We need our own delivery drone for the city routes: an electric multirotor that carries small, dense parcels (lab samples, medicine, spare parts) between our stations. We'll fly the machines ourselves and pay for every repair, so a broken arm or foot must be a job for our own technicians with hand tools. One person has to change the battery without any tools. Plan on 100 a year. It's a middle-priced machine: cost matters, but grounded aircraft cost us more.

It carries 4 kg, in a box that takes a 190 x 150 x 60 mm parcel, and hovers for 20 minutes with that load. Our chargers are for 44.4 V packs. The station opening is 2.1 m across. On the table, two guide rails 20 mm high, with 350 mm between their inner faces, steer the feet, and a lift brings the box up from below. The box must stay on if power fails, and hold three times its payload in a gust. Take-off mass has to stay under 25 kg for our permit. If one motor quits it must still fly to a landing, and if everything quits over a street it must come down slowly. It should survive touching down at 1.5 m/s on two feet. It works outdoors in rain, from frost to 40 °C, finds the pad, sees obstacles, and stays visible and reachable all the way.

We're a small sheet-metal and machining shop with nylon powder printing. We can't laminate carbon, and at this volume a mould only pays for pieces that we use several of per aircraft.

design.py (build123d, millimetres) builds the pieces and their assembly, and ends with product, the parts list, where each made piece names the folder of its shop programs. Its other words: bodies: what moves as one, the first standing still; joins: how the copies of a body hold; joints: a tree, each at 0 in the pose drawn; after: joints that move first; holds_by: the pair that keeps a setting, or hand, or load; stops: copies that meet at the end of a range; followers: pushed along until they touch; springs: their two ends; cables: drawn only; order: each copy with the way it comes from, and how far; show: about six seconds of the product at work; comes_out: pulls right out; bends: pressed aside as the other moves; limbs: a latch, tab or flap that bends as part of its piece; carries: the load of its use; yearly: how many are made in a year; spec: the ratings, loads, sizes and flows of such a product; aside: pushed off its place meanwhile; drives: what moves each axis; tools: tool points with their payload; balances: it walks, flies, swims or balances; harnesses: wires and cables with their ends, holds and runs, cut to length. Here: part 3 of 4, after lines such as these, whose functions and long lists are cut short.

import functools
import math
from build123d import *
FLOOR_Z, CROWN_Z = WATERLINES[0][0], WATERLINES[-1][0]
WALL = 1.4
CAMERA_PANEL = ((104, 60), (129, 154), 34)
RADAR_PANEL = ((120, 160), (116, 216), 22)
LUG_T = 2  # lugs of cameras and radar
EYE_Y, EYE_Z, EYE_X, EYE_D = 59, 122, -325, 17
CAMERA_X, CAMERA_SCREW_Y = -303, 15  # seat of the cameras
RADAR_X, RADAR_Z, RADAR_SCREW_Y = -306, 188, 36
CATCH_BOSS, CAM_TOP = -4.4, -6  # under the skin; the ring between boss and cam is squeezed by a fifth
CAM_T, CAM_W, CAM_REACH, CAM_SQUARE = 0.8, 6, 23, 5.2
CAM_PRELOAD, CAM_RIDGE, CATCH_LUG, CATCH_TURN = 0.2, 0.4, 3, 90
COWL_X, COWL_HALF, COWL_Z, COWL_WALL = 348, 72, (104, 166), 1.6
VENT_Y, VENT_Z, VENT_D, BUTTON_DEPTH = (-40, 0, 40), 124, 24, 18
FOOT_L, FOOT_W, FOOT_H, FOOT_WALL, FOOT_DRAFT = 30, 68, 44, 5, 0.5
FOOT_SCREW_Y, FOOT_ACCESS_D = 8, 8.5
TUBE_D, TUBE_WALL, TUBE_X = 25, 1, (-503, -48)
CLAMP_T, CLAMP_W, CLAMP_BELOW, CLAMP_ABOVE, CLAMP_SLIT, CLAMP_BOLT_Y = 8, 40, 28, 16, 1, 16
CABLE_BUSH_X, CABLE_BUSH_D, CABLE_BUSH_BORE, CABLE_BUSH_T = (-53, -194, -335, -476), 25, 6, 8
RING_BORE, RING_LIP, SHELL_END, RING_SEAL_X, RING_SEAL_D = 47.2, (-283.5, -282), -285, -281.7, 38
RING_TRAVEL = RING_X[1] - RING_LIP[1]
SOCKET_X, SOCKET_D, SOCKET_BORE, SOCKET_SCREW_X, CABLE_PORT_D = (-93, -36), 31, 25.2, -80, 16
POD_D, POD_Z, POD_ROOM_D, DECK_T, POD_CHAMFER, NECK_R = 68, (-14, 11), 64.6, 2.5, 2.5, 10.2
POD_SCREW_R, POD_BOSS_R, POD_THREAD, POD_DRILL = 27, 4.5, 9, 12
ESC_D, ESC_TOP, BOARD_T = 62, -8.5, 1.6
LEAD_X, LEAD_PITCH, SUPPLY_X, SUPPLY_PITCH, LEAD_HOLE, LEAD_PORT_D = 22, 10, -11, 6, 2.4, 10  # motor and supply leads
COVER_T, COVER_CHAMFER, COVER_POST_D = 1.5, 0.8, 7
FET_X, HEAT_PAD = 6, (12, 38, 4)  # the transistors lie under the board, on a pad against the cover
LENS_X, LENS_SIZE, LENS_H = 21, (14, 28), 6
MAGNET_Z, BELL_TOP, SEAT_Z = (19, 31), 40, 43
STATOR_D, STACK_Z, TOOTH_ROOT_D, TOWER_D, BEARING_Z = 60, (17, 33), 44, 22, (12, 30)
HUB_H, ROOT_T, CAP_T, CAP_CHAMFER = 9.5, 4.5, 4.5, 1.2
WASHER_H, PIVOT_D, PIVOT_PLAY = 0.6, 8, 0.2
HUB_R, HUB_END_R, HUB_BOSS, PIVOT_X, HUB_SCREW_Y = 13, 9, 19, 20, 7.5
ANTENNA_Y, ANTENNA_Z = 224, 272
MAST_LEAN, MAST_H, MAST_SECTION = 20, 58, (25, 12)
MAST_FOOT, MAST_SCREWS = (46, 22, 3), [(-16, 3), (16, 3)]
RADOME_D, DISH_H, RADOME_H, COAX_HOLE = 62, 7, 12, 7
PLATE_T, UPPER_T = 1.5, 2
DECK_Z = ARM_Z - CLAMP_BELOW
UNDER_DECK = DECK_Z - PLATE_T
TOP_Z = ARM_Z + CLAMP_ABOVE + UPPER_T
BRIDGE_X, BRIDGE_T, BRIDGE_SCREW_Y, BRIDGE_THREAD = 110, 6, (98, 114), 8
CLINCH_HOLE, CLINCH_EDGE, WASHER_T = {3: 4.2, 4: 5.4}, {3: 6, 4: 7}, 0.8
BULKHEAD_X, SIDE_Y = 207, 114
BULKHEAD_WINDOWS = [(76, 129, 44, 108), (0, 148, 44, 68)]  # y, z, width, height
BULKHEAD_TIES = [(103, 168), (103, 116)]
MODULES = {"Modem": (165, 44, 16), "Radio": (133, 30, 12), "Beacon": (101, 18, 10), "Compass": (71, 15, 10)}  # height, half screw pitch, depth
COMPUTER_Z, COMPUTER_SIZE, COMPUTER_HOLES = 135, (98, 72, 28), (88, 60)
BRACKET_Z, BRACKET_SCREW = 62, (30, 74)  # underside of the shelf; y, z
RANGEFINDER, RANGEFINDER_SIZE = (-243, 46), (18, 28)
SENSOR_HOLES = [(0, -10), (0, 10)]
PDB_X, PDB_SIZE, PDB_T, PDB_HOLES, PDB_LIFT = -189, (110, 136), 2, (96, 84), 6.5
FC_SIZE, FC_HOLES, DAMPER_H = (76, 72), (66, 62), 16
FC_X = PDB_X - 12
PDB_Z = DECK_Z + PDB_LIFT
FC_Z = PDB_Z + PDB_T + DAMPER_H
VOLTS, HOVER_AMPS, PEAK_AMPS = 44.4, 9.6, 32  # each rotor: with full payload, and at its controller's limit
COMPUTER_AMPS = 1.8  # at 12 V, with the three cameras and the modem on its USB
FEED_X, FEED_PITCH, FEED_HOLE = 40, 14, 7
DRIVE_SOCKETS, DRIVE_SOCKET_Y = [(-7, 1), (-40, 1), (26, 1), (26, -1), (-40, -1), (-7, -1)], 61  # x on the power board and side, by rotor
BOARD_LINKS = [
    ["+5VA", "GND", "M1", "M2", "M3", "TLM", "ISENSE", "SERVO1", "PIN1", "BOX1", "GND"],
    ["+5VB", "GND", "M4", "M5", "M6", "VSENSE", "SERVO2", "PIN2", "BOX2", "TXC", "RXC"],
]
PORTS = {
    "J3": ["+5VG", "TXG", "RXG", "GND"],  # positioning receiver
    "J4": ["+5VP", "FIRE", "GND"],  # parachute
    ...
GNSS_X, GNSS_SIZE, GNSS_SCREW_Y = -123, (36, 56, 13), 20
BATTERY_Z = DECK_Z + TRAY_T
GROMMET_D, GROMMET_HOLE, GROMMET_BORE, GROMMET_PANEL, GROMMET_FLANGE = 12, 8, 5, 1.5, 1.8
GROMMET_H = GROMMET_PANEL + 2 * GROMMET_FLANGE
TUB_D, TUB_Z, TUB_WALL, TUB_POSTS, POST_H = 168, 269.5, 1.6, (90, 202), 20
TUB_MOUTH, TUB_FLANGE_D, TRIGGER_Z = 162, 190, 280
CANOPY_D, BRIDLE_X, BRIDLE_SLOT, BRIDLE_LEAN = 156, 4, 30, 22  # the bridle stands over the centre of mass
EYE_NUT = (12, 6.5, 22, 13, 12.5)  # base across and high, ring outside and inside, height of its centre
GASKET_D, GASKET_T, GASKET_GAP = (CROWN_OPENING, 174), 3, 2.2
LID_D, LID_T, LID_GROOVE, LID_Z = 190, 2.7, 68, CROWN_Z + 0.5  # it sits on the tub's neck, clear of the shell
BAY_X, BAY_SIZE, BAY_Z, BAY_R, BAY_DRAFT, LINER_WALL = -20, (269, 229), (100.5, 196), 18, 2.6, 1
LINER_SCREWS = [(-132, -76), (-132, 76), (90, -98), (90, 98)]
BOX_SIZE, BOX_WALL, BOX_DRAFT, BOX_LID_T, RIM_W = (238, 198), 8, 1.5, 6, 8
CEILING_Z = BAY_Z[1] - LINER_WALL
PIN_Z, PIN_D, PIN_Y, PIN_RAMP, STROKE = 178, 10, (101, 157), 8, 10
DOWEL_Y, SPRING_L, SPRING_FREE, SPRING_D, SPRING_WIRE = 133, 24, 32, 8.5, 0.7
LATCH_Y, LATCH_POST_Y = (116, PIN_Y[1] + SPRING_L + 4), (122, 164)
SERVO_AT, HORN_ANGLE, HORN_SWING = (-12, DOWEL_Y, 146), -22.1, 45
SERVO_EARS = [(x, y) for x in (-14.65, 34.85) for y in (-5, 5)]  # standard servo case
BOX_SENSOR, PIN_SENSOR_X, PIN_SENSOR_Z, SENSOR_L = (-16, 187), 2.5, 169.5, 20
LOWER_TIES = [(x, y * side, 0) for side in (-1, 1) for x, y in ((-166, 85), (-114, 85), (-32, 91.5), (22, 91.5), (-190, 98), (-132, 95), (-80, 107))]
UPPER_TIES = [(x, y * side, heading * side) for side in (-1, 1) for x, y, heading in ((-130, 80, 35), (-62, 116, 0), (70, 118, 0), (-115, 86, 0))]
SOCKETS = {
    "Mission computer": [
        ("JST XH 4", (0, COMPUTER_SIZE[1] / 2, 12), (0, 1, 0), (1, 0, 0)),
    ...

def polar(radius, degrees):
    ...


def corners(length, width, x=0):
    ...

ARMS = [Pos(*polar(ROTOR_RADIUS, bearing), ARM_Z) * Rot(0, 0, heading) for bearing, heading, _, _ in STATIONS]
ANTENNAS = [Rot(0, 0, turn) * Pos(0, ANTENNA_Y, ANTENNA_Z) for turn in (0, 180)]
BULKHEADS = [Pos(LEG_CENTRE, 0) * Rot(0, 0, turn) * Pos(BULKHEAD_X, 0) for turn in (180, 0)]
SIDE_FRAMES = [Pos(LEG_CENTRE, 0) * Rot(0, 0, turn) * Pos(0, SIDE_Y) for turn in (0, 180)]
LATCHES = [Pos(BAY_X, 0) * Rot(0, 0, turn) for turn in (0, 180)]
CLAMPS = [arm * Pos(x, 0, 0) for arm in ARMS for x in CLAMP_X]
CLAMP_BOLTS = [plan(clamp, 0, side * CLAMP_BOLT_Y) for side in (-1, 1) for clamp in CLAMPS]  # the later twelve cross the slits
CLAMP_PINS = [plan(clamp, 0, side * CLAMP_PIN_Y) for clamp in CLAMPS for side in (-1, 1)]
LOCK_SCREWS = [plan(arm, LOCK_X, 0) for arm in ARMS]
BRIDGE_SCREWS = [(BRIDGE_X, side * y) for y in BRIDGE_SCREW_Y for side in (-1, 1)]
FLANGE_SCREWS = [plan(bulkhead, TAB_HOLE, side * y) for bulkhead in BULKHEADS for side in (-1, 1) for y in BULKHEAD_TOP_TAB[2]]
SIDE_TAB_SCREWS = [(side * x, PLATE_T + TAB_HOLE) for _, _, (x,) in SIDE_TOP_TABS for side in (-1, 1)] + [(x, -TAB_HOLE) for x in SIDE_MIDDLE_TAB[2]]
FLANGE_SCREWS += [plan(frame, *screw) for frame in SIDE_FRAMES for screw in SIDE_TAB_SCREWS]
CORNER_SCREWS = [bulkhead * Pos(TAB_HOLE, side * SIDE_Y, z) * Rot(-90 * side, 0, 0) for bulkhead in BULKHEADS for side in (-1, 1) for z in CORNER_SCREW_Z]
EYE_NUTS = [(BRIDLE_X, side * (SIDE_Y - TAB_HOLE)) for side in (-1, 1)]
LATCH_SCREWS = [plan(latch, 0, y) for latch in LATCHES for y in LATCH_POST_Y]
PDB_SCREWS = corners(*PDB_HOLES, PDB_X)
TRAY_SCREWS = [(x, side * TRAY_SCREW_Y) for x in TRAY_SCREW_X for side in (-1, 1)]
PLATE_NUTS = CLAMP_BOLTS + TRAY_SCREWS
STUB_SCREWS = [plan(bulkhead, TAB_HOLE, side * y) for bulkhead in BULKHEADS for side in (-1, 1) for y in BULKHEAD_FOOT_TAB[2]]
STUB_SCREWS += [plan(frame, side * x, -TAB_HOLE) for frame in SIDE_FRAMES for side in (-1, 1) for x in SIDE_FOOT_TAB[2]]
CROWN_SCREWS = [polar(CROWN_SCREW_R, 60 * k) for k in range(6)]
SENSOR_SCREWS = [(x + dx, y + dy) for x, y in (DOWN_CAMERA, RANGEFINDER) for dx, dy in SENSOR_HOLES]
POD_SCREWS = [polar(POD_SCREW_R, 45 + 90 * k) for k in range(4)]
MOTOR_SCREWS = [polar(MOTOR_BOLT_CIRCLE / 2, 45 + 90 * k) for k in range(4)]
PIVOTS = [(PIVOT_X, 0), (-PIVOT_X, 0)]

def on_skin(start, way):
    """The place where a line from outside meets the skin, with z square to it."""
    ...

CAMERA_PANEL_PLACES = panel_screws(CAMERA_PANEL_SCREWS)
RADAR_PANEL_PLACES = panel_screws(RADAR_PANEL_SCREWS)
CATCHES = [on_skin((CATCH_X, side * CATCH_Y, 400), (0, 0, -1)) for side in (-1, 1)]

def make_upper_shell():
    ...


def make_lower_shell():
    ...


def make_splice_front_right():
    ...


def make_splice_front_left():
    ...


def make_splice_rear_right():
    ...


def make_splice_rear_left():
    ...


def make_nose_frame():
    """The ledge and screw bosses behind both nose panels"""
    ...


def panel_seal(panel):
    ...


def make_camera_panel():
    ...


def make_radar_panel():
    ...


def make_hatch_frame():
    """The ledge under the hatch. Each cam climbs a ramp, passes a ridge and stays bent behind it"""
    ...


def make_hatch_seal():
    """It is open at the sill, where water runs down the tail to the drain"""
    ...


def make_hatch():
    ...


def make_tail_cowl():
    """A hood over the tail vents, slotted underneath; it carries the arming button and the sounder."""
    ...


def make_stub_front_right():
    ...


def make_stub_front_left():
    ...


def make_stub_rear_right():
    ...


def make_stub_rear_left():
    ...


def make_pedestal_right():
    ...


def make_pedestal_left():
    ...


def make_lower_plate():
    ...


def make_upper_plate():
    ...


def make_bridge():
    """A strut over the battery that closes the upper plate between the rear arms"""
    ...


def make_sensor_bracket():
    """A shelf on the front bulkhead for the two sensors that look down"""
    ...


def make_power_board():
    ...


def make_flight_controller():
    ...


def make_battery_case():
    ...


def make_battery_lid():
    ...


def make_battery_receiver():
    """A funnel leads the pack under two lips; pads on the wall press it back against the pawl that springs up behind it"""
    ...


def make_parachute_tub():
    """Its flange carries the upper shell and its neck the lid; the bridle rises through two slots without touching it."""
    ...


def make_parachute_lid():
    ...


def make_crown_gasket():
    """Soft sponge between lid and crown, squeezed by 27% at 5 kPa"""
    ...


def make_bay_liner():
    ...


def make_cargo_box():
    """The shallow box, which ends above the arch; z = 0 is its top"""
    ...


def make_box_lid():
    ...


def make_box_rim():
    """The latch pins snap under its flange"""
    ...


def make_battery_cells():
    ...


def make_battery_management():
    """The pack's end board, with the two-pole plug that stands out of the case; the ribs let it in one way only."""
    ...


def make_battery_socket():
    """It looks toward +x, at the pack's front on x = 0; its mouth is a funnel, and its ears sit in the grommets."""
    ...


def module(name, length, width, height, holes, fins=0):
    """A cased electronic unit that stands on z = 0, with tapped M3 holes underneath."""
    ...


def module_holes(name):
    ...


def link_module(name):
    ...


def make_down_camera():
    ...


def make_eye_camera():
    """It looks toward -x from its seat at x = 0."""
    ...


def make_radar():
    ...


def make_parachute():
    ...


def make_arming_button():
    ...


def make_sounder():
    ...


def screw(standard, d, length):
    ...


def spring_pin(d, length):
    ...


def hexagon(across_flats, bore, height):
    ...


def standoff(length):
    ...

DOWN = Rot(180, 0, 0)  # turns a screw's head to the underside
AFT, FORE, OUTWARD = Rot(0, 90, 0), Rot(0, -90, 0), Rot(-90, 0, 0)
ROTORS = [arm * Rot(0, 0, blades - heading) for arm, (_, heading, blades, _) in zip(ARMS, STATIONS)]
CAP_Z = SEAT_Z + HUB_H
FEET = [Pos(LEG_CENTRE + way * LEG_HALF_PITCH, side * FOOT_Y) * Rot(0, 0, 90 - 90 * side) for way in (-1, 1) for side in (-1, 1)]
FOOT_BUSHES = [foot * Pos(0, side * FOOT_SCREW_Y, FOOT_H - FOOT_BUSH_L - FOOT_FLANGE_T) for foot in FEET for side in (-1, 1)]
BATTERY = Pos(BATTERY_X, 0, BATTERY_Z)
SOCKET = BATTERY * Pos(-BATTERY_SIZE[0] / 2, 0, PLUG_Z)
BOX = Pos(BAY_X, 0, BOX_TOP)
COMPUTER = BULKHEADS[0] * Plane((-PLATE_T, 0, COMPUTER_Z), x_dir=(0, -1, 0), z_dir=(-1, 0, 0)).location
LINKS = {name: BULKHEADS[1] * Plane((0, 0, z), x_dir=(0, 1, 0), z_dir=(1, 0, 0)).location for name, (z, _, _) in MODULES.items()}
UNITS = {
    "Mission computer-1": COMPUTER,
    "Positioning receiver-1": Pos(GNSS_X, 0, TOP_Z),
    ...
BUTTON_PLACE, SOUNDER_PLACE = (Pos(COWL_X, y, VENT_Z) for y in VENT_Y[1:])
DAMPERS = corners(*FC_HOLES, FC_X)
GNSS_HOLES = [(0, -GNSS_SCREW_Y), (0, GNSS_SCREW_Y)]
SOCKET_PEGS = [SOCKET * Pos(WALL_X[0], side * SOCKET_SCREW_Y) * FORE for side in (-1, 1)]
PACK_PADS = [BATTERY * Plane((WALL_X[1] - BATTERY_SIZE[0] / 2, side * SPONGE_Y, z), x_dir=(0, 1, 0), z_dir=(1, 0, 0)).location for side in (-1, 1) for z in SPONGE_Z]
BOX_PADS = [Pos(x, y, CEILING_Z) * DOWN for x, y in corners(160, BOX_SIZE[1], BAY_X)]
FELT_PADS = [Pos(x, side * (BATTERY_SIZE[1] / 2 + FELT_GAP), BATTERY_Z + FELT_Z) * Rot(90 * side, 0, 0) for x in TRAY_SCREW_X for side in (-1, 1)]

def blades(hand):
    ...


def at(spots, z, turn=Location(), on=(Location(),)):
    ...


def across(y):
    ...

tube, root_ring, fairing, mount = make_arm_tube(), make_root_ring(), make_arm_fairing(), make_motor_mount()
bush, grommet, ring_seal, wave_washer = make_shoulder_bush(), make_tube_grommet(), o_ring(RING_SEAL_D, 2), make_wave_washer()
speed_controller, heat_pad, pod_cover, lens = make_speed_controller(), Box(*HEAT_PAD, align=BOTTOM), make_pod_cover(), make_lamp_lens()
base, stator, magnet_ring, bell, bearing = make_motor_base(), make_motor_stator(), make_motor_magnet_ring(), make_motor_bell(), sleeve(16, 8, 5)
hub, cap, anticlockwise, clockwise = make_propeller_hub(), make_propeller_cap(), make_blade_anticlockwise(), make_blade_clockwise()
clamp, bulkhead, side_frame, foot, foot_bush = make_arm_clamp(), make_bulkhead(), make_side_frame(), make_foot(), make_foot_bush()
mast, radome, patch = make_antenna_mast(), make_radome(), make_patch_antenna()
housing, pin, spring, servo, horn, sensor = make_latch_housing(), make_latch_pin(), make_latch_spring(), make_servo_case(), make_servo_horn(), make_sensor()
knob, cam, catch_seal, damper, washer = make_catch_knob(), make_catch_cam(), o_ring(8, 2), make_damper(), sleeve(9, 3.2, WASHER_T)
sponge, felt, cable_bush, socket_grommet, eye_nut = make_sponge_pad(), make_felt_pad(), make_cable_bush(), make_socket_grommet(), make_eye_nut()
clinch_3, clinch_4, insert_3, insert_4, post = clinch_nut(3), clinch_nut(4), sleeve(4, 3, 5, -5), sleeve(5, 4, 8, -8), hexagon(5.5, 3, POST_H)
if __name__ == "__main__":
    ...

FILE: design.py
    clamp_dowel, latch_dowel, board_standoff, liner_standoff = spring_pin(3, 10), spring_pin(4, 24), standoff(PDB_Z - UNDER_DECK), standoff(DECK_Z - BAY_Z[1])

    assembly = Compound(children=[
        Pos(0, 0, UNDER_DECK) * make_lower_plate(),  # Lower plate-1
        Pos(0, 0, TOP_Z - UPPER_T) * make_upper_plate(),  # Upper plate-1
        Plane.YZ.offset(BRIDGE_X - BRIDGE_T / 2).location * Pos(0, TOP_Z) * make_bridge(),  # Bridge-1
        *[place * screw("ISO7380", 3, 8) for place in at(BRIDGE_SCREWS, TOP_Z - UPPER_T, DOWN)],  # Bridge screw
        *[place * Plane.YZ.offset(-PLATE_T).location * bulkhead for place in BULKHEADS],  # Bulkhead
        *[place * Rot(90, 180, 0) * side_frame for place in SIDE_FRAMES],  # Side frame
        *[place * Pos(0, 0, -PLATE_T) * DOWN * clinch_3 for place in CORNER_SCREWS],  # Corner nut
        *[place * Pos(0, 0, PLATE_T) * screw("ISO7380", 3, 6) for place in CORNER_SCREWS],  # Corner screw
        *[place * Rot(90, 90, 0) * clamp for place in CLAMPS],  # Arm clamp
        *[place * clamp_dowel for place in at(CLAMP_PINS, UNDER_DECK, DOWN)],  # Clamp dowel
        *[place * screw("ISO4762", 3, 50) for place in at(CLAMP_BOLTS, TOP_Z)],  # Clamp bolt
        *[place * screw("ISO7380", 3, 8) for place in at(LOCK_SCREWS, TOP_Z)],  # Lock screw
        *[place * clinch_3 for place in at(PLATE_NUTS, UNDER_DECK, DOWN)],  # Plate nut
        *[place * clinch_3 for place in at(FLANGE_SCREWS, UNDER_DECK - PLATE_T, DOWN)],  # Flange nut
        *[place * screw("ISO7380", 3, 5) for place in at(FLANGE_SCREWS, DECK_Z)],  # Flange screw
        *[place * eye_nut for place in at(EYE_NUTS, DECK_Z)],  # Eye nut
        *[place * screw("ISO7380", 5, 8) for place in at(EYE_NUTS, UNDER_DECK - PLATE_T, DOWN)],  # Eye screw

        Location() * make_upper_shell(),  # Upper shell-1
        Location() * make_lower_shell(),  # Lower shell-1
        Location() * make_splice_front_left(),  # Splice front left-1
        Location() * make_splice_front_right(),  # Splice front right-1
        Location() * make_splice_rear_left(),  # Splice rear left-1
        Location() * make_splice_rear_right(),  # Splice rear right-1
        Location() * make_nose_frame(),  # Nose frame-1
        Location() * panel_seal(CAMERA_PANEL),  # Camera panel seal-1
        Location() * panel_seal(RADAR_PANEL),  # Radar panel seal-1
        Location() * make_camera_panel(),  # Camera panel-1
        Location() * make_radar_panel(),  # Radar panel-1
        *[place * screw("TAPPING", 2.2, 6.5) for place in CAMERA_PANEL_PLACES + RADAR_PANEL_PLACES],  # Panel screw
        Location() * make_hatch_frame(),  # Hatch frame-1

        Location() * make_hatch_seal(),  # Hatch seal-1
        Location() * make_hatch(),  # Hatch-1
        *[place * knob for place in CATCHES],  # Catch knob
        *[place * Pos(0, 0, CAM_TOP - CAM_T) * cam for place in CATCHES],  # Catch cam
        *[place * Pos(0, 0, (CAM_TOP + CATCH_BOSS) / 2) * catch_seal for place in CATCHES],  # Catch seal
        *[place * Pos(0, 0, CAM_TOP - CAM_T) * DOWN * washer for place in CATCHES],  # Cam washer
        *[place * Pos(0, 0, CAM_TOP - CAM_T - WASHER_T) * DOWN * screw("TAPPING", 2.9, 6.5) for place in CATCHES],  # Cam screw
        Location() * make_tail_cowl(),  # Tail cowl-1
        BUTTON_PLACE * AFT * make_arming_button(),  # Arming button-1
        BUTTON_PLACE * Pos(-COWL_WALL, 0) * FORE * hexagon(14, 12, 3),  # Button nut-1
        SOUNDER_PLACE * AFT * make_sounder(),  # Sounder-1
        SOUNDER_PLACE * Pos(-COWL_WALL, 0) * FORE * hexagon(14, 12, 3),  # Sounder nut-1

        Location() * make_stub_front_left(),  # Stub front left-1
        Location() * make_stub_front_right(),  # Stub front right-1
        Location() * make_stub_rear_left(),  # Stub rear left-1
        Location() * make_stub_rear_right(),  # Stub rear right-1
        *[place * clinch_4 for place in at(STUB_SCREWS, FLOOR_Z + WALL + PLATE_T)],  # Stub nut
        *[place * screw("ISO7380", 4, 10) for place in at(STUB_SCREWS, FOOT_H, DOWN)],  # Stub screw
        *[place * foot for place in FEET],  # Foot
        *[place * foot_bush for place in FOOT_BUSHES],  # Foot bush
        *[place * insert_4 for place in at(across(FOOT_SCREW_Y), FOOT_H, DOWN, FEET)],  # Foot insert
        *[place * DOWN * screw("ISO7380", 4, 12) for place in FOOT_BUSHES],  # Foot screw

        *[place * tube for place in ARMS],  # Arm tube
        *[place * root_ring for place in ARMS],  # Root ring
        *[place * bush for place in ARMS],  # Shoulder bush
        *[place * Pos(RING_SEAL_X, 0) * AFT * ring_seal for place in ARMS],  # Ring seal
        *[place * grommet for place in ARMS],  # Tube grommet
        *[place * Pos(x - CABLE_BUSH_T / 2, 0) * AFT * cable_bush for place in ARMS for x in CABLE_BUSH_X],  # Cable bush
        *[place * fairing for place in ARMS],  # Arm fairing
        *[place * mount for place in ARMS],  # Motor mount
        *[place * Rot(turn, 0, 0) * Pos(SOCKET_SCREW_X, 0, SOCKET_D / 2) * screw("ISO7380", 2.5, 4) for place in ARMS for turn in (90, -90)],  # Socket screw
        *[place * Pos(0, 0, ESC_TOP - BOARD_T) * speed_controller for place in ARMS],  # Speed controller
        *[place * Pos(0, 0, POD_Z[0] - COVER_T) * DOWN * pod_cover for place in ARMS],  # Pod cover
        *[place * Pos(FET_X, 0, POD_Z[0]) * heat_pad for place in ARMS],  # Thermal pad
        *[ARMS[k] * Pos(LENS_X, 0, POD_Z[0]) * lens for k in (0, 2, 3, 5)],  # White lens
        ARMS[1] * Pos(LENS_X, 0, POD_Z[0]) * lens,  # Green lens-1
        ARMS[4] * Pos(LENS_X, 0, POD_Z[0]) * lens,  # Red lens-1
        *[place * screw("ISO10642", 3, 14) for place in at(POD_SCREWS, POD_Z[0] - COVER_T, DOWN, ARMS)],  # Pod screw
        *[place * base for place in ARMS],  # Motor base
        *[place * stator for place in ARMS],  # Motor stator
        *[place * Pos(0, 0, z) * bearing for place in ARMS for z in BEARING_Z],  # Motor bearing
        *[place * magnet_ring for place in ROTORS],  # Motor magnet ring
        *[place * bell for place in ROTORS],  # Motor bell
        *[place * screw("ISO7380", 4, 8) for place in at(MOTOR_SCREWS, POD_Z[1] - DECK_T, DOWN, ARMS)],  # Motor screw
        *[place * Pos(0, 0, SEAT_Z) * hub for place in ROTORS],  # Propeller hub
        *[place * Pos(0, 0, CAP_Z) * cap for place in ROTORS],  # Propeller cap
        *[place * anticlockwise for place in blades(1)],  # Blade anticlockwise
        *[place * clockwise for place in blades(-1)],  # Blade clockwise
        *[place * wave_washer for place in at(PIVOTS, CAP_Z - ROOT_T - WASHER_H, on=ROTORS)],  # Blade washer
        *[place * screw("ISO10642", 4, 14) for place in at(PIVOTS, CAP_Z + CAP_T, on=ROTORS)],  # Blade screw
        *[place * screw("ISO10642", 3, 20) for place in at(across(HUB_SCREW_Y), CAP_Z + CAP_T, on=ROTORS)],  # Hub screw

        Pos(0, ANTENNA_Y, ANTENNA_Z) * make_pedestal_right(),  # Pedestal right-1
        Pos(0, -ANTENNA_Y, ANTENNA_Z) * make_pedestal_left(),  # Pedestal left-1
        *[place * mast for place in ANTENNAS],  # Antenna mast
        *[place * Pos(0, MAST_LEAN, MAST_H + 3) * patch for place in ANTENNAS],  # Patch antenna
        *[place * Pos(0, MAST_LEAN, MAST_H + DISH_H) * radome for place in ANTENNAS],  # Radome
        *[place * insert_3 for place in at(MAST_SCREWS, 0, on=ANTENNAS)],  # Mast insert
        *[place * screw("ISO7380", 3, 8) for place in at(MAST_SCREWS, MAST_FOOT[2], on=ANTENNAS)],  # Mast screw
        UNITS["Positioning receiver-1"] * module("Positioning receiver", *GNSS_SIZE, GNSS_HOLES),  # Positioning receiver-1
        *[place * screw("ISO7380", 3, 6) for place in at(GNSS_HOLES, TOP_Z - UPPER_T, DOWN, [Pos(GNSS_X, 0)])],  # Receiver screw

        *[place * post for place in at(corners(*TUB_POSTS), TOP_Z)],  # Tub post
        *[place * screw("ISO7380", 3, 8) for place in at(corners(*TUB_POSTS), TOP_Z - UPPER_T, DOWN)],  # Post screw
        *[place * screw("ISO7380", 3, 12) for place in at(corners(*TUB_POSTS), TOP_Z + POST_H + 5)],  # Tub screw
        Location() * make_parachute_tub(),  # Parachute tub-1
        UNITS["Parachute-1"] * make_parachute(),  # Parachute-1
        *[place * insert_3 for place in at(CROWN_SCREWS, CROWN_Z - WALL)],  # Crown insert
        *[place * screw("ISO7380", 3, 6) for place in at(CROWN_SCREWS, CROWN_Z)],  # Crown screw
        Pos(0, 0, LID_Z) * make_parachute_lid(),  # Parachute lid-1
        Pos(0, 0, CROWN_Z + GASKET_GAP - GASKET_T) * make_crown_gasket(),  # Crown gasket-1

        Pos(PDB_X, 0, PDB_Z) * make_power_board(),  # Power board-1
        *[place * board_standoff for place in at(PDB_SCREWS, UNDER_DECK)],  # Board standoff
        *[place * screw("ISO7380", 3, 8) for place in at(PDB_SCREWS, PDB_Z + PDB_T)],  # Board screw
        *[place * damper for place in at(DAMPERS, PDB_Z + PDB_T)],  # Damper
        *[place * screw("ISO7380", 3, 6) for place in at(DAMPERS, PDB_Z, DOWN) + at(DAMPERS, FC_Z + BOARD_T)],  # Damper screw
        Pos(FC_X, 0, FC_Z) * make_flight_controller(),  # Flight controller-1
        COMPUTER * module("Mission computer", *COMPUTER_SIZE, corners(*COMPUTER_HOLES), fins=17),  # Mission computer-1
        *[place * screw("ISO7380", 3, 6) for place in at(corners(*COMPUTER_HOLES), -PLATE_T, DOWN, [COMPUTER])],  # Computer screw
        LINKS["Modem"] * link_module("Modem"),  # Modem-1
        LINKS["Radio"] * link_module("Radio"),  # Radio-1
        LINKS["Beacon"] * link_module("Beacon"),  # Beacon-1
        LINKS["Compass"] * link_module("Compass"),  # Compass-1
        *[place * screw("ISO7380", 3, 6) for name in MODULES for place in at(module_holes(name), -PLATE_T, DOWN, [LINKS[name]])],  # Module screw
        Location() * make_sensor_bracket(),  # Sensor bracket-1
        *[BULKHEADS[0] * Pos(-PLATE_T, side * BRACKET_SCREW[0], BRACKET_SCREW[1]) * FORE * screw("TAPPING", 2.9, 9.5) for side in (-1, 1)],  # Bracket screw
        UNITS["Down camera-1"] * make_down_camera(),  # Down camera-1
        UNITS["Rangefinder-1"] * module("Rangefinder", *RANGEFINDER_SIZE, 22, SENSOR_HOLES),  # Rangefinder-1
        *[place * screw("ISO7380", 3, 8) for place in at(SENSOR_SCREWS, BRACKET_Z + 3)],  # Sensor screw
        *[UNITS[f"Eye camera-{k}"] * make_eye_camera() for k in (1, 2)],  # Eye camera
        *[Pos(CAMERA_X + LUG_T, side * EYE_Y + y, EYE_Z) * AFT * screw("TAPPING", 2.2, 6.5) for side in (-1, 1) for _, y in across(CAMERA_SCREW_Y)],  # Camera screw
        UNITS["Radar-1"] * make_radar(),  # Radar-1
        *[Pos(RADAR_X + LUG_T, y, RADAR_Z) * AFT * screw("TAPPING", 2.2, 6.5) for _, y in across(RADAR_SCREW_Y)],  # Radar screw

        Pos(0, 0, DECK_Z) * make_battery_receiver(),  # Battery receiver-1
        *[place * screw("ISO7380", 3, 8) for place in at(TRAY_SCREWS, BATTERY_Z)],  # Tray screw
        SOCKET * make_battery_socket(),  # Battery socket-1
        *[place * Pos(0, 0, GROMMET_H - GROMMET_FLANGE) * socket_grommet for place in SOCKET_PEGS],  # Socket grommet
        *[place * Pos(0, 0, GROMMET_H) * washer for place in SOCKET_PEGS],  # Connector washer
        *[place * Pos(0, 0, GROMMET_H + WASHER_T) * screw("TAPPING", 2.9, 13) for place in SOCKET_PEGS],  # Connector screw
        *[place * sponge for place in PACK_PADS + BOX_PADS],  # Sponge pad
        *[place * felt for place in FELT_PADS],  # Felt pad
        BATTERY * make_battery_case(),  # Battery case-1
        BATTERY * make_battery_lid(),  # Battery lid-1
        BATTERY * make_battery_cells(),  # Battery cells-1
        BATTERY * make_battery_management(),  # Battery management-1

        Location() * make_bay_liner(),  # Bay liner-1
        *[place * liner_standoff for place in at(LINER_SCREWS, DECK_Z, DOWN)],  # Liner standoff
        *[place * screw("ISO7380", 3, 6) for place in at(LINER_SCREWS, CEILING_Z, DOWN)],  # Liner screw
        *[place * housing for place in LATCHES],  # Latch housing
        *[place * insert_3 for place in at(LATCH_SCREWS, UNDER_DECK)],  # Latch insert
        *[place * screw("ISO7380", 3, 6) for place in at(LATCH_SCREWS, DECK_Z)],  # Latch screw
        *[place * Pos(0, PIN_Y[0], PIN_Z) * OUTWARD * pin for place in LATCHES],  # Latch pin
        *[place * Pos(0, DOWEL_Y, PIN_Z + 4) * Rot(0, 0, 180) * latch_dowel for place in LATCHES],  # Latch dowel
        *[place * Pos(0, PIN_Y[1], PIN_Z) * OUTWARD * spring for place in LATCHES],  # Latch spring
        *[place * Pos(SERVO_AT) * servo for place in LATCHES],  # Servo case
        *[place * Pos(SERVO_AT) * Rot(0, 0, HORN_ANGLE) * horn for place in LATCHES],  # Servo horn
        *[place * screw("TAPPING", 3.5, 9.5) for place in at(SERVO_EARS, 0, DOWN, [latch * Pos(SERVO_AT) for latch in LATCHES])],  # Servo screw
        *[place * Pos(BOX_SENSOR[0], LATCH_Y[0], BOX_SENSOR[1]) * OUTWARD * sensor for place in LATCHES],  # Box sensor
        *[place * Pos(PIN_SENSOR_X, DOWEL_Y, PIN_SENSOR_Z) * AFT * sensor for place in LATCHES],  # Pin sensor
        BOX * make_cargo_box(),  # Cargo box-1
        BOX * make_box_rim(),  # Box rim-1
        BOX * Pos(0, 0, -BOX_LID_T) * make_box_lid(),  # Box lid-1
    ])


# ---- Wiring
#
# Rail   Source                           Volts  Amps                Feeds
# VBAT   pack, BMS, 150 A fuse, socket    44.4   58 hover, 192 peak  six speed controllers, each behind a 25 A slow fuse, by its arm's harness
# +5VA   converter 1 behind a 2 A fuse    5      0.7                 flight controller; receiver, beacon, compass and rangefinder
# +5VB   converter 3 behind a 2 A fuse    5      2.6                 flight controller; radio, radar, parachute and sounder; each latch behind 2 A
# +12V   converter 2 behind a 2 A fuse    12     1.8                 mission computer behind 3 A, and by its USB the cameras and the modem
# Either 5 V rail keeps the flight controller alive; each of its accessories has a 0.5 A resettable fuse ahead of the diodes that join them.
# Each motor hangs on three leads from the bridge in its own pod, which also senses, limits the current, brakes and lights the lamp.
# Full throttle lasts 10 s at most; then the flight controller, which reads the main shunt, holds the pack to 120 A.
# The arming button opens the buffer that the six throttles and the parachute's trigger pass; without them the bridges stay off.
# The rotors then start only on the remote pilot's command, and from there to the landing the processor holds the buffer open.


def spot(place, x=0, y=0, z=0):
    return [round(value, 3) for value in (place * Pos(x, y, z)).position]


def way(place, x=0, y=0, z=0):
    return [round(value, 5) for value in (place * Pos(x, y, z)).position - place.position]


UP, BELOW = [0, 0, 1], [0, 0, -1]
TO_TAIL, TO_NOSE = [1, 0, 0], [-1, 0, 0]
SIGNAL_COLOURS = ["white", "yellow", "green", "blue", "orange", "violet", "grey", "brown"]


def copies(name, count, batch=1):
    """The names of so many copies: the first batch of them, or a later one."""
    return [f"{name}-{(batch - 1) * count + k + 1}" for k in range(count)]


def on_board(copy, ref, **more):
    return {"board": copy, "ref": ref, **more}


def power_board(ref, **more):
    return on_board("Power board-1", ref, **more)


def controller(ref):
    return on_board("Flight controller-1", ref, keyed="by length and label")


def on_unit(copy, index=0):
    plug, mouth, out, row = SOCKETS[copy[:-2]][index]
    return {"on": copy, "by": plug, "at": spot(UNITS[copy], *mouth), "out": way(UNITS[copy], *out), "row": way(UNITS[copy], *row)}


def lead(copy, place, mouth, out, **more):
    return {"on": copy, "by": "lead", "at": spot(place, *mouth), "out": way(place, *out), **more}


def tie(copy, slots, index, side, z):
    x, y, heading = slots[index + (side > 0) * len(slots) // 2]
    return {"tie": copy, "at": [x, y, z], "along": way(Rot(0, 0, heading), 1)}


def on_rib(copy, x, side, index):
    """A tie between a window and a slot of a bulkhead."""
    y, _, width, _ = BULKHEAD_WINDOWS[0]
    return {"tie": copy, "at": [x, side * (y + width / 2 - 1.7), BULKHEAD_TIES[index][1]], "along": UP}


def taped(copy, at, along):
    return {"by": "tape", "on": copy, "at": at, "along": along}


def on_liner(x, side, z):
    wall = BAY_SIZE[1] / 2 - (z - BAY_Z[0]) * math.tan(math.radians(BAY_DRAFT))
    return taped("Bay liner-1", [x, round(side * (wall + 2), 1), z], TO_TAIL)


def under_skin(x, y, heading):
    place = on_skin((x, y, 400), BELOW)
    normal, along = Vector(way(place, z=1)), Vector(*polar(1, heading))
    return taped("Upper shell-1", spot(place, z=-WALL - 1.1), [round(value, 3) for value in along - normal * along.dot(normal)])


def led(side, *points):
    return [[x, side * y, z] for x, y, z in points]


def pin_to_pin(nets, a, b, size="AWG28", amps=0.3, first=1):
    colours = ["black" if net == "GND" else "red" if net[0] == "+" or "BAT" in net else SIGNAL_COLOURS[k % 8] for k, net in enumerate(nets)]
    return [[net, f"{a}.{first + k}", f"{b}.{1 + k}", f"{size} {colour}", amps if colour in ("black", "red") else 0.01] for k, (net, colour) in enumerate(zip(nets, colours))]


def arm_harness(k, arm):
    """Supply and throttle of one arm: soldered to the loose board, drawn through the bushes, and tried with the arm on the bench."""
    (x, side), fitted = DRIVE_SOCKETS[k - 1], {"after": f"@arm {k}"}
    x += PDB_X
    ties, fork, inboard = [  # rear, side and front arm
        ((0, 1, 2, 3), (x + 2, 85, 226), [38, "t1", 52, "t2", 86, *led(side, (-92, 91, 208), (-60, 92, 212)), "t3", 54, "t4", 118, *led(side, (44, 104, 210), (54, 128, 222), (72, 144, 229))]),
        ((4, 5, 6), (x + 6, 92, 226), [44, "t1", 58, "t2", 56, *led(side, (-104, 95, 208)), "t3", 132, *led(side, (-50, 110, 214), (-20, 117, 226), (-3, 130, 230))]),
        ((), (x + 4, 86, 226), [52, "t1", 98, *led(side, (-94, 89, 238), (-82, 99, 233), (-87, 111, 230))]),
    ][min(k, 7 - k) - 1]
    holds = {f"t{n}": tie("Lower plate-1", LOWER_TIES, index, side, DECK_Z + 3.6) | fitted for n, index in enumerate(ties, 1)}
    holds = holds or {"t1": tie("Upper plate-1", UPPER_TIES, 3, side, TOP_Z - UPPER_T - 3.6) | fitted}
    holds |= {f"b{n}": {"by": bush, "at": spot(arm, x), "along": way(arm, 1)} for n, (bush, x) in enumerate(zip(copies("Cable bush", len(CABLE_BUSH_X), k), CABLE_BUSH_X))}
    holds["fork"] = {"at": led(side, fork)[0], "along": UP}
    ends = {key: power_board(f"J{n}{k}", keyed="by length", fitted_in_place=True, **fitted) for n, key in enumerate(("supply", "throttle"), 1)}
    ends |= {key: on_board(f"Speed controller-{k}", f"J{n}", out=UP, after=f"Speed controller-{k}") for n, key in enumerate(("bridge", "input"), 1)}
    in_tube = [step for n in (3, 2, 1) for step in (f"b{n}", CABLE_BUSH_X[n - 1] - CABLE_BUSH_X[n])]
    runs = [
        {"via": ["fork", *inboard, "b3"], "cover": "braid"},
        {"via": [*in_tube, "b0"], "cover": "twisted"},
        ["b0", 52, spot(arm, -20, 0, 3), "bridge"],
        ["b0", 36, spot(arm, -28, 0, -3), "input"],
        ["fork", 56, *led(side, (x + 3, 74, 252)), "supply"],
        ["fork", 58, *led(side, (x + 14, 72, 238)), "throttle"],
    ]
    wires = pin_to_pin(["GND", f"VBAT{k}>BAT"], "supply", "bridge", "AWG14 silicone", HOVER_AMPS)
    wires += pin_to_pin([f"M{k}>THROTTLE", "TLM", "GND"], "throttle", "input", "AWG26 PTFE", 0.01)
    return {"name": f"Arm {k}", "after": f"@controller {k}", "ends": ends, "holds": holds, "runs": runs, "wires": wires}


def motor_leads(k, arm):
    ends = {"bridge": on_board(f"Speed controller-{k}", "J3", out=UP), "motor": lead(f"Motor base-{k}", arm, (LEAD_X, 0, POD_Z[1]), BELOW, row=way(arm, y=1), pitch=3)}
    wires = [[phase, f"bridge.{pin}", f"motor.{pin}", f"AWG16 silicone {colour}", 13] for pin, (phase, colour) in enumerate(zip("UVW", ("blue", "yellow", "white")), 1)]
    service_loop = [spot(arm, *point) for point in ((17, -4, -1), (8, -13, -2), (0, -4, -2), (2, 10, 0), (13, 7, 2))]
    return {"name": f"Motor leads {k}", "after": f"Motor base-{k}", "ends": ends, "runs": [["bridge", 76, *service_loop, "motor"]], "wires": wires}


def latch_harness(k, side, servo_way, pin_way, box_way):
    latch, (x, y, z) = LATCHES[k - 1], SERVO_AT
    ends = {
        "board": power_board(f"J{3 + k}", keyed="by side"),
        "servo": lead(f"Servo case-{k}", latch, (x - 10.1, y, z - 22), TO_NOSE),
        "pin": lead(f"Pin sensor-{k}", latch, (SENSOR_L + PIN_SENSOR_X, DOWEL_Y, PIN_SENSOR_Z), TO_TAIL),
        "box": lead(f"Box sensor-{k}", latch, (BOX_SENSOR[0], LATCH_Y[0] + SENSOR_L, BOX_SENSOR[1]), (0, 1, 0)),
    }
    outside = SIDE_Y + PLATE_T + 2.5
    holds = {"t1": {"tie": f"Side frame-{k}", "at": [-78, side * outside, 188], "along": TO_TAIL}, "t2": taped(f"Side frame-{k}", [-135, side * outside, 172], TO_TAIL)}
    if side < 0:
        holds["t3"] = taped(f"Servo case-{k}", spot(latch, x + 10, y + 11.3, z - 12), TO_TAIL)
    runs = [{"via": ["board", 132, *led(side, (-174, 58, 182), (-184, 92, 168), (-186, 114, 164), (-166, 126, 166)), "t2", 62, "t1"], "cover": "braid"}]
    runs += [{"via": ["t1", *via, key], "cover": "twisted"} for key, via in (("servo", servo_way), ("pin", pin_way), ("box", box_way))]
    wires = [wire for n, key in enumerate(("servo", "pin", "box")) for wire in pin_to_pin([f"+5VL{k}", "GND", f"{key.upper()}{k}"], "board", key, "AWG26 silicone", 0.02 if n else 1, 1 + 3 * n)]
    return {"name": f"Latch {k}", "after": "Latch screw-1", "ends": ends, "holds": holds, "runs": runs, "wires": wires}


def jumper(name, after, a, b, nets, *via, holds=None, cover="twisted", **wire):
    return {"name": name, "after": after, "ends": {"a": a, "b": b}, "holds": holds or {}, "runs": [{"via": ["a", *via, "b"], **({"cover": cover} if cover else {})}], "wires": pin_to_pin(nets, "a", "b", **wire)}


def ready_made(name, after, kind, d, a, b, *via, holds=None):
    cable = {"kind": kind, "d": d, "from": "a", "to": "b", "amps": 0.6 if "USB" in kind else 0.02}
    return {"name": name, "after": after, "ends": {"a": a, "b": b}, "holds": holds or {}, "runs": [["a", *via, "b"]], "cables": [cable]}


def usb(name, index, copy, *via, **more):
    return ready_made(name, "Flight controller-1", "USB cable", 2.8, on_unit("Mission computer-1", index) | {"keyed": "by label"}, on_unit(copy), *via, **more)


def antenna_lead(k, side):
    """It belongs to the upper shell; the loop at its plug lets the shell be held a hand's height off."""
    patch = {"on": f"Patch antenna-{k}", "by": "solder", "at": spot(ANTENNAS[k - 1], 0, MAST_LEAN, MAST_H + 3), "out": way(ANTENNAS[k - 1], 0, -0.31, -0.95)}
    plug = on_unit("Positioning receiver-1", k) | {"keyed": "by side", "after": "@upper shell"}
    holds = {"t1": under_skin(-24, side * 136, side * 75), "t2": under_skin(-12, side * 176, side * 75)}
    via = [190, *led(side, (-116, 72, 262), (-104, 118, 260), (-72, 140, 260), (-58, 116, 278), (-38, 112, 288)), "t1", 49, "t2", 140, *led(side, (-2, 208, 250), (0, 223, 266), (0, 234, 302))]
    return ready_made(f"Antenna {k}", f"Antenna mast-{k}", "coax", 1.8, plug, patch, *via, holds=holds)


def over_the_deck(side):
    """Holds and way from the flight controller along the upper plate, past the bridge, to the rear bulkhead."""
    holds = {f"t{k + 1}": tie("Upper plate-1", UPPER_TIES, k, side, TOP_Z + 2) for k in range(3)}
    holds |= {"t4": taped("Lower plate-1", [185, side * 106, DECK_Z + 2], TO_TAIL), "t5": taped("Bulkhead-2", [194, side * 104, 146], UP)}
    via = ["board", 100, *led(side, (-172, 38, 256), (-148, 64, 258)), "t1", 79, "t2", 133, "t3", 147, *led(side, (110, 127, 252), (144, 117, 253), (158, 110, 226)), "t4"]
    return holds, [*via, 110, *led(side, (220, 102, 206), (222, 100, 190), (200, 103, 172)), "t5"]


HARNESSES = [
    jumper(
        "Battery feed", "@boards", power_board("J1", out=UP), {"on": "Battery socket-1", "by": "solder", "at": spot(SOCKET, -22), "out": TO_NOSE, "row": [0, 1, 0], "pitch": FEED_PITCH},
        ["GND", "BAT"], 57, cover=None, size="AWG4 silicone", amps=6 * HOVER_AMPS,
    ),
    *[arm_harness(k, arm) for k, arm in enumerate(ARMS, 1)],
    *[motor_leads(k, arm) for k, arm in enumerate(ARMS, 1)],
    *[jumper(f"Board link {k}", "Flight controller-1", power_board(f"J{1 + k}", keyed="by side"), controller(f"J{k}"), BOARD_LINKS[k - 1], 55, *led(side, (-213, 41, 246)), cover=None, amps=0.8) for k, side in ((1, 1), (2, -1))],
    latch_harness(1, 1, [107, [-62, 123, 180], [-60, 132, 138]], [129, [-52, 136, 194], [-20, 148, 194], [6, 145, 186], [12, 137, 173]], [68, [-56, 126, 188], [-47, 143, 187]]),
    latch_harness(2, -1, [108, [-60, -132, 176], [-54, -146, 140], "t3", 55, [10, -143, 127]], [48, [-60, -125, 178]], [96, [-48, -132, 193], [-20, -147, 193]]),
    jumper("Computer supply", "Flight controller-1", power_board("J6"), on_unit("Mission computer-1"), ["+12VC", "GND", "TXC", "RXC"], 50, size="AWG24 silicone", amps=COMPUTER_AMPS),
    *[
        usb(f"Eye camera {k}", k, f"Eye camera-{k}", 44, "t1", 149, *led(side, (-236, 86, 186), (-248, 62, 175), (-246, 54, 138)), holds={"t1": on_rib("Bulkhead-1", -221.2, side, 0)})
        for k, side in ((1, -1), (2, 1))
    ],
    usb("Down camera", 3, "Down camera-1", 148, *led(-1, (-221, 85, 110), (-240, 65, 104), (-246, 15, 92))),
    usb(
        "Modem", 4, "Modem-1", 115, *led(-1, (-190, 102, 128)), "t1", 106, "t2", 106, "t3", 148, *led(-1, (150, 102, 142), (186, 88, 164)),
        holds={"t1": on_liner(-125, -1, 124), "t2": on_liner(BAY_X, -1, 124), "t3": on_liner(85, -1, 124)},
    ),
    jumper(
        "Rangefinder", "Flight controller-1", controller("J8"), on_unit("Rangefinder-1"), PORTS["J8"], 140, [-246, 14, 244], [-256, 18, 205], [-232, 32, 172], "t1", 90,
        holds={"t1": taped("Bulkhead-1", [-223.3, 34, 145], UP)},
    ),
    jumper("Radar", "Flight controller-1", controller("J7"), on_unit("Radar-1"), PORTS["J7"], 148, [-246, -12, 244], [-262, -22, 205], [-262, -30, 170], [-275, -8, 180]),
    {
        "name": "Radio, beacon and compass",
        "after": "@upper plate",
        "ends": {"board": controller("J6"), **{name.lower(): on_unit(f"{name}-1") | {"keyed": "by length"} for name in ("Radio", "Beacon", "Compass")}},
        "holds": over_the_deck(1)[0],
        "runs": [
            {"via": over_the_deck(1)[1], "cover": "braid"},
            {"via": ["t5", 76, [197, 84, 130], "radio"], "cover": "twisted"},
            {"via": ["t5", 104, [197, 84, 108], "beacon"], "cover": "twisted"},
            {"via": ["t5", 136, [196, 84, 82], "compass"], "cover": "twisted"},
        ],
        "wires": [wire for n, key in enumerate(("radio", "beacon", "compass")) for wire in pin_to_pin(PORTS["J6"][4 * n : 4 * n + 4], "board", key, first=1 + 4 * n)],
    },
    jumper("Positioning", "@upper plate", controller("J3"), on_unit("Positioning receiver-1"), PORTS["J3"], 39),
    *[antenna_lead(k, side) for k, side in ((1, 1), (2, -1))],
    jumper("Parachute", "Parachute-1", controller("J4"), on_unit("Parachute-1"), PORTS["J4"], 70, [-158, -4, 260], "t1", 50, holds={"t1": taped("Positioning receiver-1", [GNSS_X, -3, TOP_Z + 14.2], TO_TAIL)}),
    {
        "name": "Button and sounder",
        "after": "@lower shell",
        "ends": {
            "board": controller("J5"),
            "button": lead("Arming button-1", BUTTON_PLACE, (-BUTTON_DEPTH, 0, 0), TO_NOSE),
            "sounder": lead("Sounder-1", SOUNDER_PLACE, (-BUTTON_DEPTH, 0, 0), TO_NOSE),
        },
        "holds": over_the_deck(-1)[0] | {"fork": {"at": [255, -20, 124], "along": [0.6, 0.8, 0]}},
        "runs": [
            {"via": [*over_the_deck(-1)[1], 124, [206, -94, 122], "fork"], "cover": "braid"},
            {"via": ["fork", 83, [295, 0, 125], "button"], "cover": "twisted"},
            {"via": ["fork", 105, [288, 30, 125], "sounder"], "cover": "twisted"},
        ],
        "wires": pin_to_pin(PORTS["J5"][:2], "board", "button", amps=0.01) + pin_to_pin(PORTS["J5"][2:], "board", "sounder", amps=0.01, first=3),
    },
]


def bridle(side):
    """An aramid leg, spliced to its eye. The two are 275 long and meet over the crown, so each pulls straight through its slot"""
    _, _, outside, inside, centre = EYE_NUT
    eye = Pos(*EYE_NUTS[1], DECK_Z + centre) * Rot(BRIDLE_LEAN, 0, 0) * Pos(0, 0, (outside + inside) / 4)
    turn = [spot(eye, x, 0, z) for angle in range(-120, 121, 60) for z, x in [polar((inside - outside) / 4 - 1.8, angle)]]
    points = [(BRIDLE_X, CANOPY_D / 2, TRIGGER_Z), spot(eye, z=40), spot(eye, 1.5, 0, 12), *turn, spot(eye, -1.5, 0, 12)]
    return {"d": 3, "finish": "yellow fabric", "through": [["airframe", point] for point in led(side, *points)]}


# ---- Product


def made(material, finish, *names, **more):
    return {name: {"folder": name.lower().replace(" ", "_"), "material": material, "finish": finish, **more} for name in names}


def bought(sold_as, *names, **more):
    return {name: {"bought": sold_as, **more} for name in names}


def stainless(standard, *names):
    return bought(standard, *names, material="stainless steel 304", finish="stainless steel")


def tapped(d, spots, z0, z1):
    return [{"male": False, "d": d, "pitch": {3: 0.5, 4: 0.7, 5: 0.8}[d], "from": [x, y, z0], "to": [x, y, z1]} for x, y in spots]


def unit(sold_as, name, grams, holes=(), finish="black anodised"):
    return bought(sold_as, name, material="aluminium", finish=finish, grams=grams, threads=tapped(3, holes, 0, 7))


def put(names, source=None, travel=30):
    step = {"put": [names] if isinstance(names, str) else names}
    return step | ({"from": source, "travel": travel} if source else {})


def group(name, *steps):
    return {"group": name, "steps": list(steps)}


def joined(how, names, others):
    """Joins each of the first copies to its share of the others."""
    return [[name, others[k * len(others) // len(names)], how] for k, name in enumerate(names)]

def arm_steps(k, arm):
    motor = [f"Motor {part}-{k}" for part in ("base", "stator", "magnet ring", "bell")] + copies("Motor bearing", 2, k)
    bushes = copies("Cable bush", len(CABLE_BUSH_X), k)
    return group(
        f"arm {k}",
        put(f"Motor mount-{k}"),
        put(motor, UP),
        put(copies("Motor screw", 4, k), BELOW),
        group(f"tube {k}", put(f"Arm tube-{k}"), put(bushes[0], way(arm, 1)), *[put(name, way(arm, -1), x - TUBE_X[0] + 10) for name, x in zip(bushes[1:], CABLE_BUSH_X[1:])]),
        put(f"@tube {k}", way(arm, -1), 50),
        *[put(name, way(arm, y=side)) for name, side in zip(copies("Socket screw", 2, k), (-1, 1))],
        put(f"Arm fairing-{k}", way(arm, -1), 420),
        put(f"Root ring-{k}", way(arm, -1), 240),
        group(f"bush {k}", put(f"Shoulder bush-{k}"), put(f"Ring seal-{k}", way(arm, 1))),
        put(f"@bush {k}", way(arm, -1), 240),
        put(f"Tube grommet-{k}", way(arm, -1)),
        group(f"controller {k}", put(f"Speed controller-{k}")),
        put(f"@controller {k}", BELOW, 45),
        group(f"cover {k}", put(f"Pod cover-{k}"), put([LENSES[k - 1], f"Thermal pad-{k}"], UP)),
        put(f"@cover {k}", BELOW),
        put(copies("Pod screw", 4, k), BELOW),
    )


def latch_steps(k, latch):
    return group(
        f"latch {k}",
        put(f"Latch housing-{k}"),
        put(copies("Latch insert", 2, k), UP),
        put(f"Latch spring-{k}", way(latch, y=-1), 70),
        put(f"Latch pin-{k}", way(latch, y=-1), 45),
        put(f"Latch dowel-{k}", BELOW, 40),
        put([f"Servo case-{k}", f"Servo horn-{k}"], BELOW),
        put(copies("Servo screw", 4, k), BELOW, 40),
        put(f"Box sensor-{k}", way(latch, y=-1)),
        put(f"Pin sensor-{k}", way(latch, 1)),
    )


def bulkhead_steps(k):
    nuts = copies("Corner nut", 6, k)
    return [
        put(f"Bulkhead-{k}"),
        put(copies("Flange nut", 2, k), BELOW, 5),
        put(copies("Stub nut", 2, k), UP, 10),
        *[put(three, way(BULKHEADS[k - 1], y=side), 10) for three, side in ((nuts[:3], 1), (nuts[3:], -1))],
    ]


def side_frame_steps(k):
    top, foot = (copies(name, 4 + k * count)[-count:] for name, count in (("Flange nut", len(SIDE_TAB_SCREWS)), ("Stub nut", 4)))
    return [group(f"side frame {k}", put(f"Side frame-{k}"), put(top, BELOW, 10), put(foot, UP, 10)), put(f"@side frame {k}", BELOW, 160)]


def foot_steps(k):
    bushes = {"put": copies("Foot bush", 2, k), "path": [[0, 0, -2 * FOOT_WALL], [FOOT_L, 0, 0]]}
    return [group(f"foot {k}", put(f"Foot-{k}"), bushes), put(f"@foot {k}", BELOW)]


def propeller(k):
    return [f"Propeller hub-{k}", f"Propeller cap-{k}", *BLADES[k], *copies("Blade washer", 2, k), *copies("Blade screw", 2, k)]


MOTOR = "brushless outrunner motor 6016, 180 KV, 44.4 V, 1400 W peak"
PROPELLER = "carbon folding propeller 22 x 7.2 inch with hub, balanced, clockwise or anticlockwise, 7000 rpm"
SERVO = "digital latch servo 40 x 20, metal gears and horn, 5 V, 1.5 N m"
PACK = "lithium battery pack 12S 44.4 V 25 Ah, 5C continuous and 8C for 10 s, with protection board (BMS), 150 A slow fuse and thermistor"
BUTTON = "sealed latching arming switch M12, flush, 2 A"
SOUNDER = "sealed piezo sounder M12, 3 to 5 V, 10 mA"
SIX = range(1, 7)
BLADES = {k: copies("Blade anticlockwise" if k % 2 else "Blade clockwise", 2, (k + 1) // 2) for k in SIX}
FOLDS = [(f"blade {k}{letter}", k, *rest) for k in SIX for letter, *rest in zip("ab", BLADES[k], copies("Blade washer", 2, k), PIVOTS)]
LENSES = ["White lens-1", "Green lens-1", "White lens-2", "White lens-3", "Red lens-1", "White lens-4"]
QUARTERS = [f"{end} {side}" for end in ("front", "rear") for side in ("left", "right")]
STUBS, SPLICES = ([f"{name} {quarter}-1" for quarter in QUARTERS] for name in ("Stub", "Splice"))
PEDESTALS = ["Pedestal right-1", "Pedestal left-1"]
PANEL_SCREWS = CAMERA_PANEL_PLACES + RADAR_PANEL_PLACES
SOCKET_THREADS = [{"male": False, "d": 2.5, "pitch": 0.45, "from": [SOCKET_SCREW_X, side * SOCKET_D / 2, 0], "to": [SOCKET_SCREW_X, side * SOCKET_BORE / 2, 0]} for side in (-1, 1)]
BARREL_THREAD, NUT_THREAD = ([{"male": z < 0, "d": 12, "pitch": 0.75, "from": [0, 0, 0], "to": [0, 0, z]}] for z in (-12, 3))
BRIDGE_THREADS = [{"male": False, "d": 3, "pitch": 0.5, "from": [y, 0, BRIDGE_T / 2], "to": [y, BRIDGE_THREAD, BRIDGE_T / 2]} for _, y in BRIDGE_SCREWS]
CLAMP_THREAD = [{"male": False, "d": 3, "pitch": 0.5, "from": [0, CLAMP_ABOVE, 0], "to": [0, TUBE_D / 2, 0]}]
COLLARS_OUT = {"aside": {f"Root ring-{k}": way(arm, RING_TRAVEL) for k, arm in enumerate(ARMS, 1)}}
UNLATCHED = {"servo 1": HORN_SWING, "servo 2": HORN_SWING}
CATCHES_OPEN = {"catch 1": CATCH_TURN, "catch 2": CATCH_TURN}
CATCH_PARTS = [("Catch knob", 1), ("Catch seal", -1), ("Catch cam", -1), ("Cam washer", -1), ("Cam screw", -1)]

# Screws in metal threads are set with medium thread locker; the clamp bolts are tightened to 0.6 N m.
# Crown, liner and stub screws pass through polycarbonate: they go in dry, locked by a nylon patch.
product = {
    "name": "Six-rotor delivery drone",
    "yearly": 100,
    "pieces": {
        **made("PC", "white paint", "Upper shell", "Lower shell"),
        **made("PC", "light grey plastic", "Bay liner"),
        **made("PA12", "white paint", "Camera panel", "Radar panel", "Hatch", "Parachute lid", "Pedestal right", "Pedestal left", *(f"Stub {quarter}" for quarter in QUARTERS)),
        **made("PA12", "white plastic", *(f"Splice {quarter}" for quarter in QUARTERS), "Box rim"),
        **made("PA12", "dark grey plastic", "Nose frame", "Hatch frame", "Antenna mast", "Radome", "Battery case", "Battery lid", "Parachute tub"),
        **made("PA12", "black plastic", "Catch knob", "Tail cowl", "Sensor bracket", "Battery receiver", "Latch housing", "Shoulder bush", "Tube grommet"),
        **made("ASA", "white plastic", "Arm fairing"),
        **made("PA6-GF30", "black plastic", "Root ring"),
        **made("PC", "#f0ece4 plastic", "White lens", folder="lamp_lens"),
        **made("PC", "#3cd070 plastic", "Green lens", folder="lamp_lens"),
        **made("PC", "#f06060 plastic", "Red lens", folder="lamp_lens"),
        **made("aluminium 6061-T6", "black anodised", "Lower plate", "Upper plate", "Arm tube", "Pod cover"),
        **made("aluminium 6061-T6", "black anodised", "Arm clamp", threads=CLAMP_THREAD),
        **made("aluminium 6061-T6", "black anodised", "Bridge", threads=BRIDGE_THREADS),
        **made("aluminium 6061-T6", "black anodised", "Motor mount", threads=tapped(3, POD_SCREWS, ESC_TOP, ESC_TOP + POD_THREAD) + SOCKET_THREADS),
        **made("aluminium 5052-H32", "black anodised", "Bulkhead", "Side frame"),
        **made("stainless spring steel 301", "stainless steel", "Catch cam", flexible=True),
        **made("stainless steel 303", "stainless steel", "Latch pin", "Foot bush"),
        **made("stainless steel 304", "stainless steel", "Latch spring"),
        **made("TPU", "black plastic", "Foot"),  # polyether grade, 55 Shore D
        **made("foam", "light grey foam", "Cargo box", "Box lid"),  # expanded polypropylene
        **made("foam", "black foam", "Crown gasket", "Sponge pad", "Cable bush"),  # EPDM sponge
        **made("felt", "grey felt", "Felt pad"),
        **made("FR4", "green", "Speed controller"),
        **made("FR4", "black", "Power board"),
        **made("FR4", "blue", "Flight controller"),
        **bought(MOTOR, "Motor base", material="aluminium", finish="aluminium", grams=50, threads=tapped(4, MOTOR_SCREWS, POD_Z[1], POD_Z[1] + 8)),
        **bought(MOTOR, "Motor stator", material="copper on silicon steel", finish="copper", grams=212),
        **bought(MOTOR, "Motor bearing", material="stainless steel", finish="steel", grams=4),
        **bought(MOTOR, "Motor magnet ring", material="coated steel with magnets", finish="black paint", grams=63),
        **bought(MOTOR, "Motor bell", material="aluminium", finish="aluminium", grams=44, threads=tapped(3, across(HUB_SCREW_Y), SEAT_Z, SEAT_Z - 7)),
        **bought(PROPELLER, "Blade anticlockwise", "Blade clockwise", material="carbon fibre laminate", finish="#4a505a plastic", grams=24),
        **bought(PROPELLER, "Propeller hub", material="aluminium", finish="black anodised", grams=20, threads=tapped(4, PIVOTS, HUB_H, 0)),
        **bought(PROPELLER, "Propeller cap", material="aluminium", finish="black anodised", grams=13),
        **bought(PROPELLER, "Blade washer", material="stainless spring steel", finish="stainless steel", grams=0.12, flexible=True),
        **bought(PROPELLER, "Blade screw", material="stainless steel", finish="stainless steel", grams=1.6),
        **bought(SERVO, "Servo case", material="pa6, glass-filled", finish="black plastic", grams=58),
        **bought(SERVO, "Servo horn", material="aluminium", finish="aluminium", grams=3),
        **bought(PACK, "Battery cells", material="lithium pouch cells", finish="aluminium", grams=4270),
        **bought(PACK, "Battery management", material="FR4", finish="green plastic", grams=90),
        **bought("floating blind-mate anti-spark battery socket 60 V 150 A, 200 A for 10 s", "Battery socket", material="PA6", finish="yellow plastic", grams=20),
        **bought("parachute 20 kg, packed, with launcher and self-powered trigger", "Parachute", material="nylon", finish="orange fabric", grams=450),
        **bought("GNSS patch antenna, dual band, 50 ohm", "Patch antenna", material="ceramic on FR4", finish="beige", grams=25),
        **bought("USB camera module 5 V 1 W, global shutter", "Eye camera", material="aluminium", finish="black anodised", grams=15),
        **bought("obstacle radar sensor 77 GHz, 5 V 1.5 W", "Radar", material="ABS", finish="black plastic", grams=25),
        **bought("optical proximity sensor 5 mm, 5 V", "Box sensor", material="stainless steel", finish="stainless steel", grams=3),
        **bought("inductive proximity sensor 5 mm, 5 V", "Pin sensor", material="stainless steel", finish="stainless steel", grams=3),
        **unit("vision and mission computer module 12 V 15 W with heat sink", "Mission computer", 170, corners(*COMPUTER_HOLES)),
        **unit("RTK GNSS receiver module, two antennas, 5 V 1 W", "Positioning receiver", 30, GNSS_HOLES),
        **unit("4G/5G modem module with antenna, USB 5 V 3 W", "Modem", 45, module_holes("Modem")),
        **unit("telemetry radio module with antenna, 5 V 1 W", "Radio", 25, module_holes("Radio")),
        **unit("remote identity beacon module, 5 V 0.3 W", "Beacon", 12, module_holes("Beacon")),
        **unit("three-axis compass module, I2C, 5 V 0.1 W", "Compass", 8, module_holes("Compass")),
        **unit("USB landing camera module 5 V 1 W", "Down camera", 40, SENSOR_HOLES),
        **unit("laser rangefinder sensor 5 V 0.4 W", "Rangefinder", 12, SENSOR_HOLES, "aluminium"),
        **bought(BUTTON, "Arming button", material="stainless steel 304", finish="stainless steel", grams=6, threads=BARREL_THREAD),
        **bought(BUTTON, "Button nut", material="nickel brass", finish="nickel", grams=1, threads=NUT_THREAD),
        **bought(SOUNDER, "Sounder", material="aluminium", finish="black anodised", grams=4, threads=BARREL_THREAD),
        **bought(SOUNDER, "Sounder nut", material="nickel brass", finish="nickel", grams=1, threads=NUT_THREAD),
        **bought("silicone vibration damper 8 x 16, M3 both ends", "Damper", material="silicone", finish="blue rubber", grams=2, threads=tapped(3, [(0, 0)], 0, 5.5) + tapped(3, [(0, 0)], DAMPER_H, DAMPER_H - 5.5)),
        **bought("brass pillar M3 x 20, tapped through", "Tub post", material="brass", finish="nickel", grams=3, threads=tapped(3, [(0, 0)], 0, POST_H)),
        **bought("stainless lifting eye nut M5, 60 kg working load", "Eye nut", material="stainless steel 304", finish="stainless steel", grams=10, threads=tapped(5, [(0, 0)], 0, EYE_NUT[1])),
        **bought("soft thermal gap pad 38 x 12 x 4, 5 W/mK, self-adhesive", "Thermal pad", material="silicone", finish="grey rubber", grams=5),
        **bought("self-adhesive EPDM sponge tape 3 x 1.5, off the roll", "Hatch seal", "Camera panel seal", "Radar panel seal", material="foam", finish="black foam", grams=0.5),
        **bought("rubber grommet for an 8 mm hole, 8 x 5, 1.5 mm panel", "Socket grommet", material="rubber", finish="black rubber", grams=0.5, flexible=True),
        **bought("large washer ISO7093 M3, 9 x 0.8", "Cam washer", "Connector washer", material="stainless steel 304", finish="stainless steel", grams=0.35),
        **bought("STANDOFF M3x8", "Board standoff"),
        **bought("STANDOFF M3x6", "Liner standoff"),
        **bought("CLINCH M3", "Plate nut", "Flange nut", "Corner nut"),
        **bought("CLINCH M4", "Stub nut"),
        **bought("INSERT M3x5", "Latch insert", "Mast insert", "Crown insert"),
        **bought("INSERT M4x8", "Foot insert"),
        **bought("ORING 8x2", "Catch seal"),
        **bought("ORING 38x2", "Ring seal"),
        **bought("slotted spring pin ISO 8752 3 x 10, heavy duty", "Clamp dowel", material="stainless spring steel", finish="stainless steel", grams=0.33),
        **bought("slotted spring pin ISO 8752 4 x 24, heavy duty", "Latch dowel", material="stainless spring steel", finish="stainless steel", grams=1.4),
        **stainless("ISO4762 M3x50", "Clamp bolt"),
        **stainless("ISO7380 M2.5x4", "Socket screw"),
        **stainless("ISO7380 M3x5", "Flange screw"),
        **stainless("ISO7380 M3x6", "Corner screw", "Crown screw", "Liner screw", "Receiver screw", "Damper screw", "Computer screw", "Module screw", "Latch screw"),
        **stainless("ISO7380 M3x8", "Post screw", "Sensor screw", "Tray screw", "Board screw", "Lock screw", "Bridge screw", "Mast screw"),
        **stainless("ISO7380 M3x12", "Tub screw"),
        **stainless("ISO7380 M4x8", "Motor screw"),
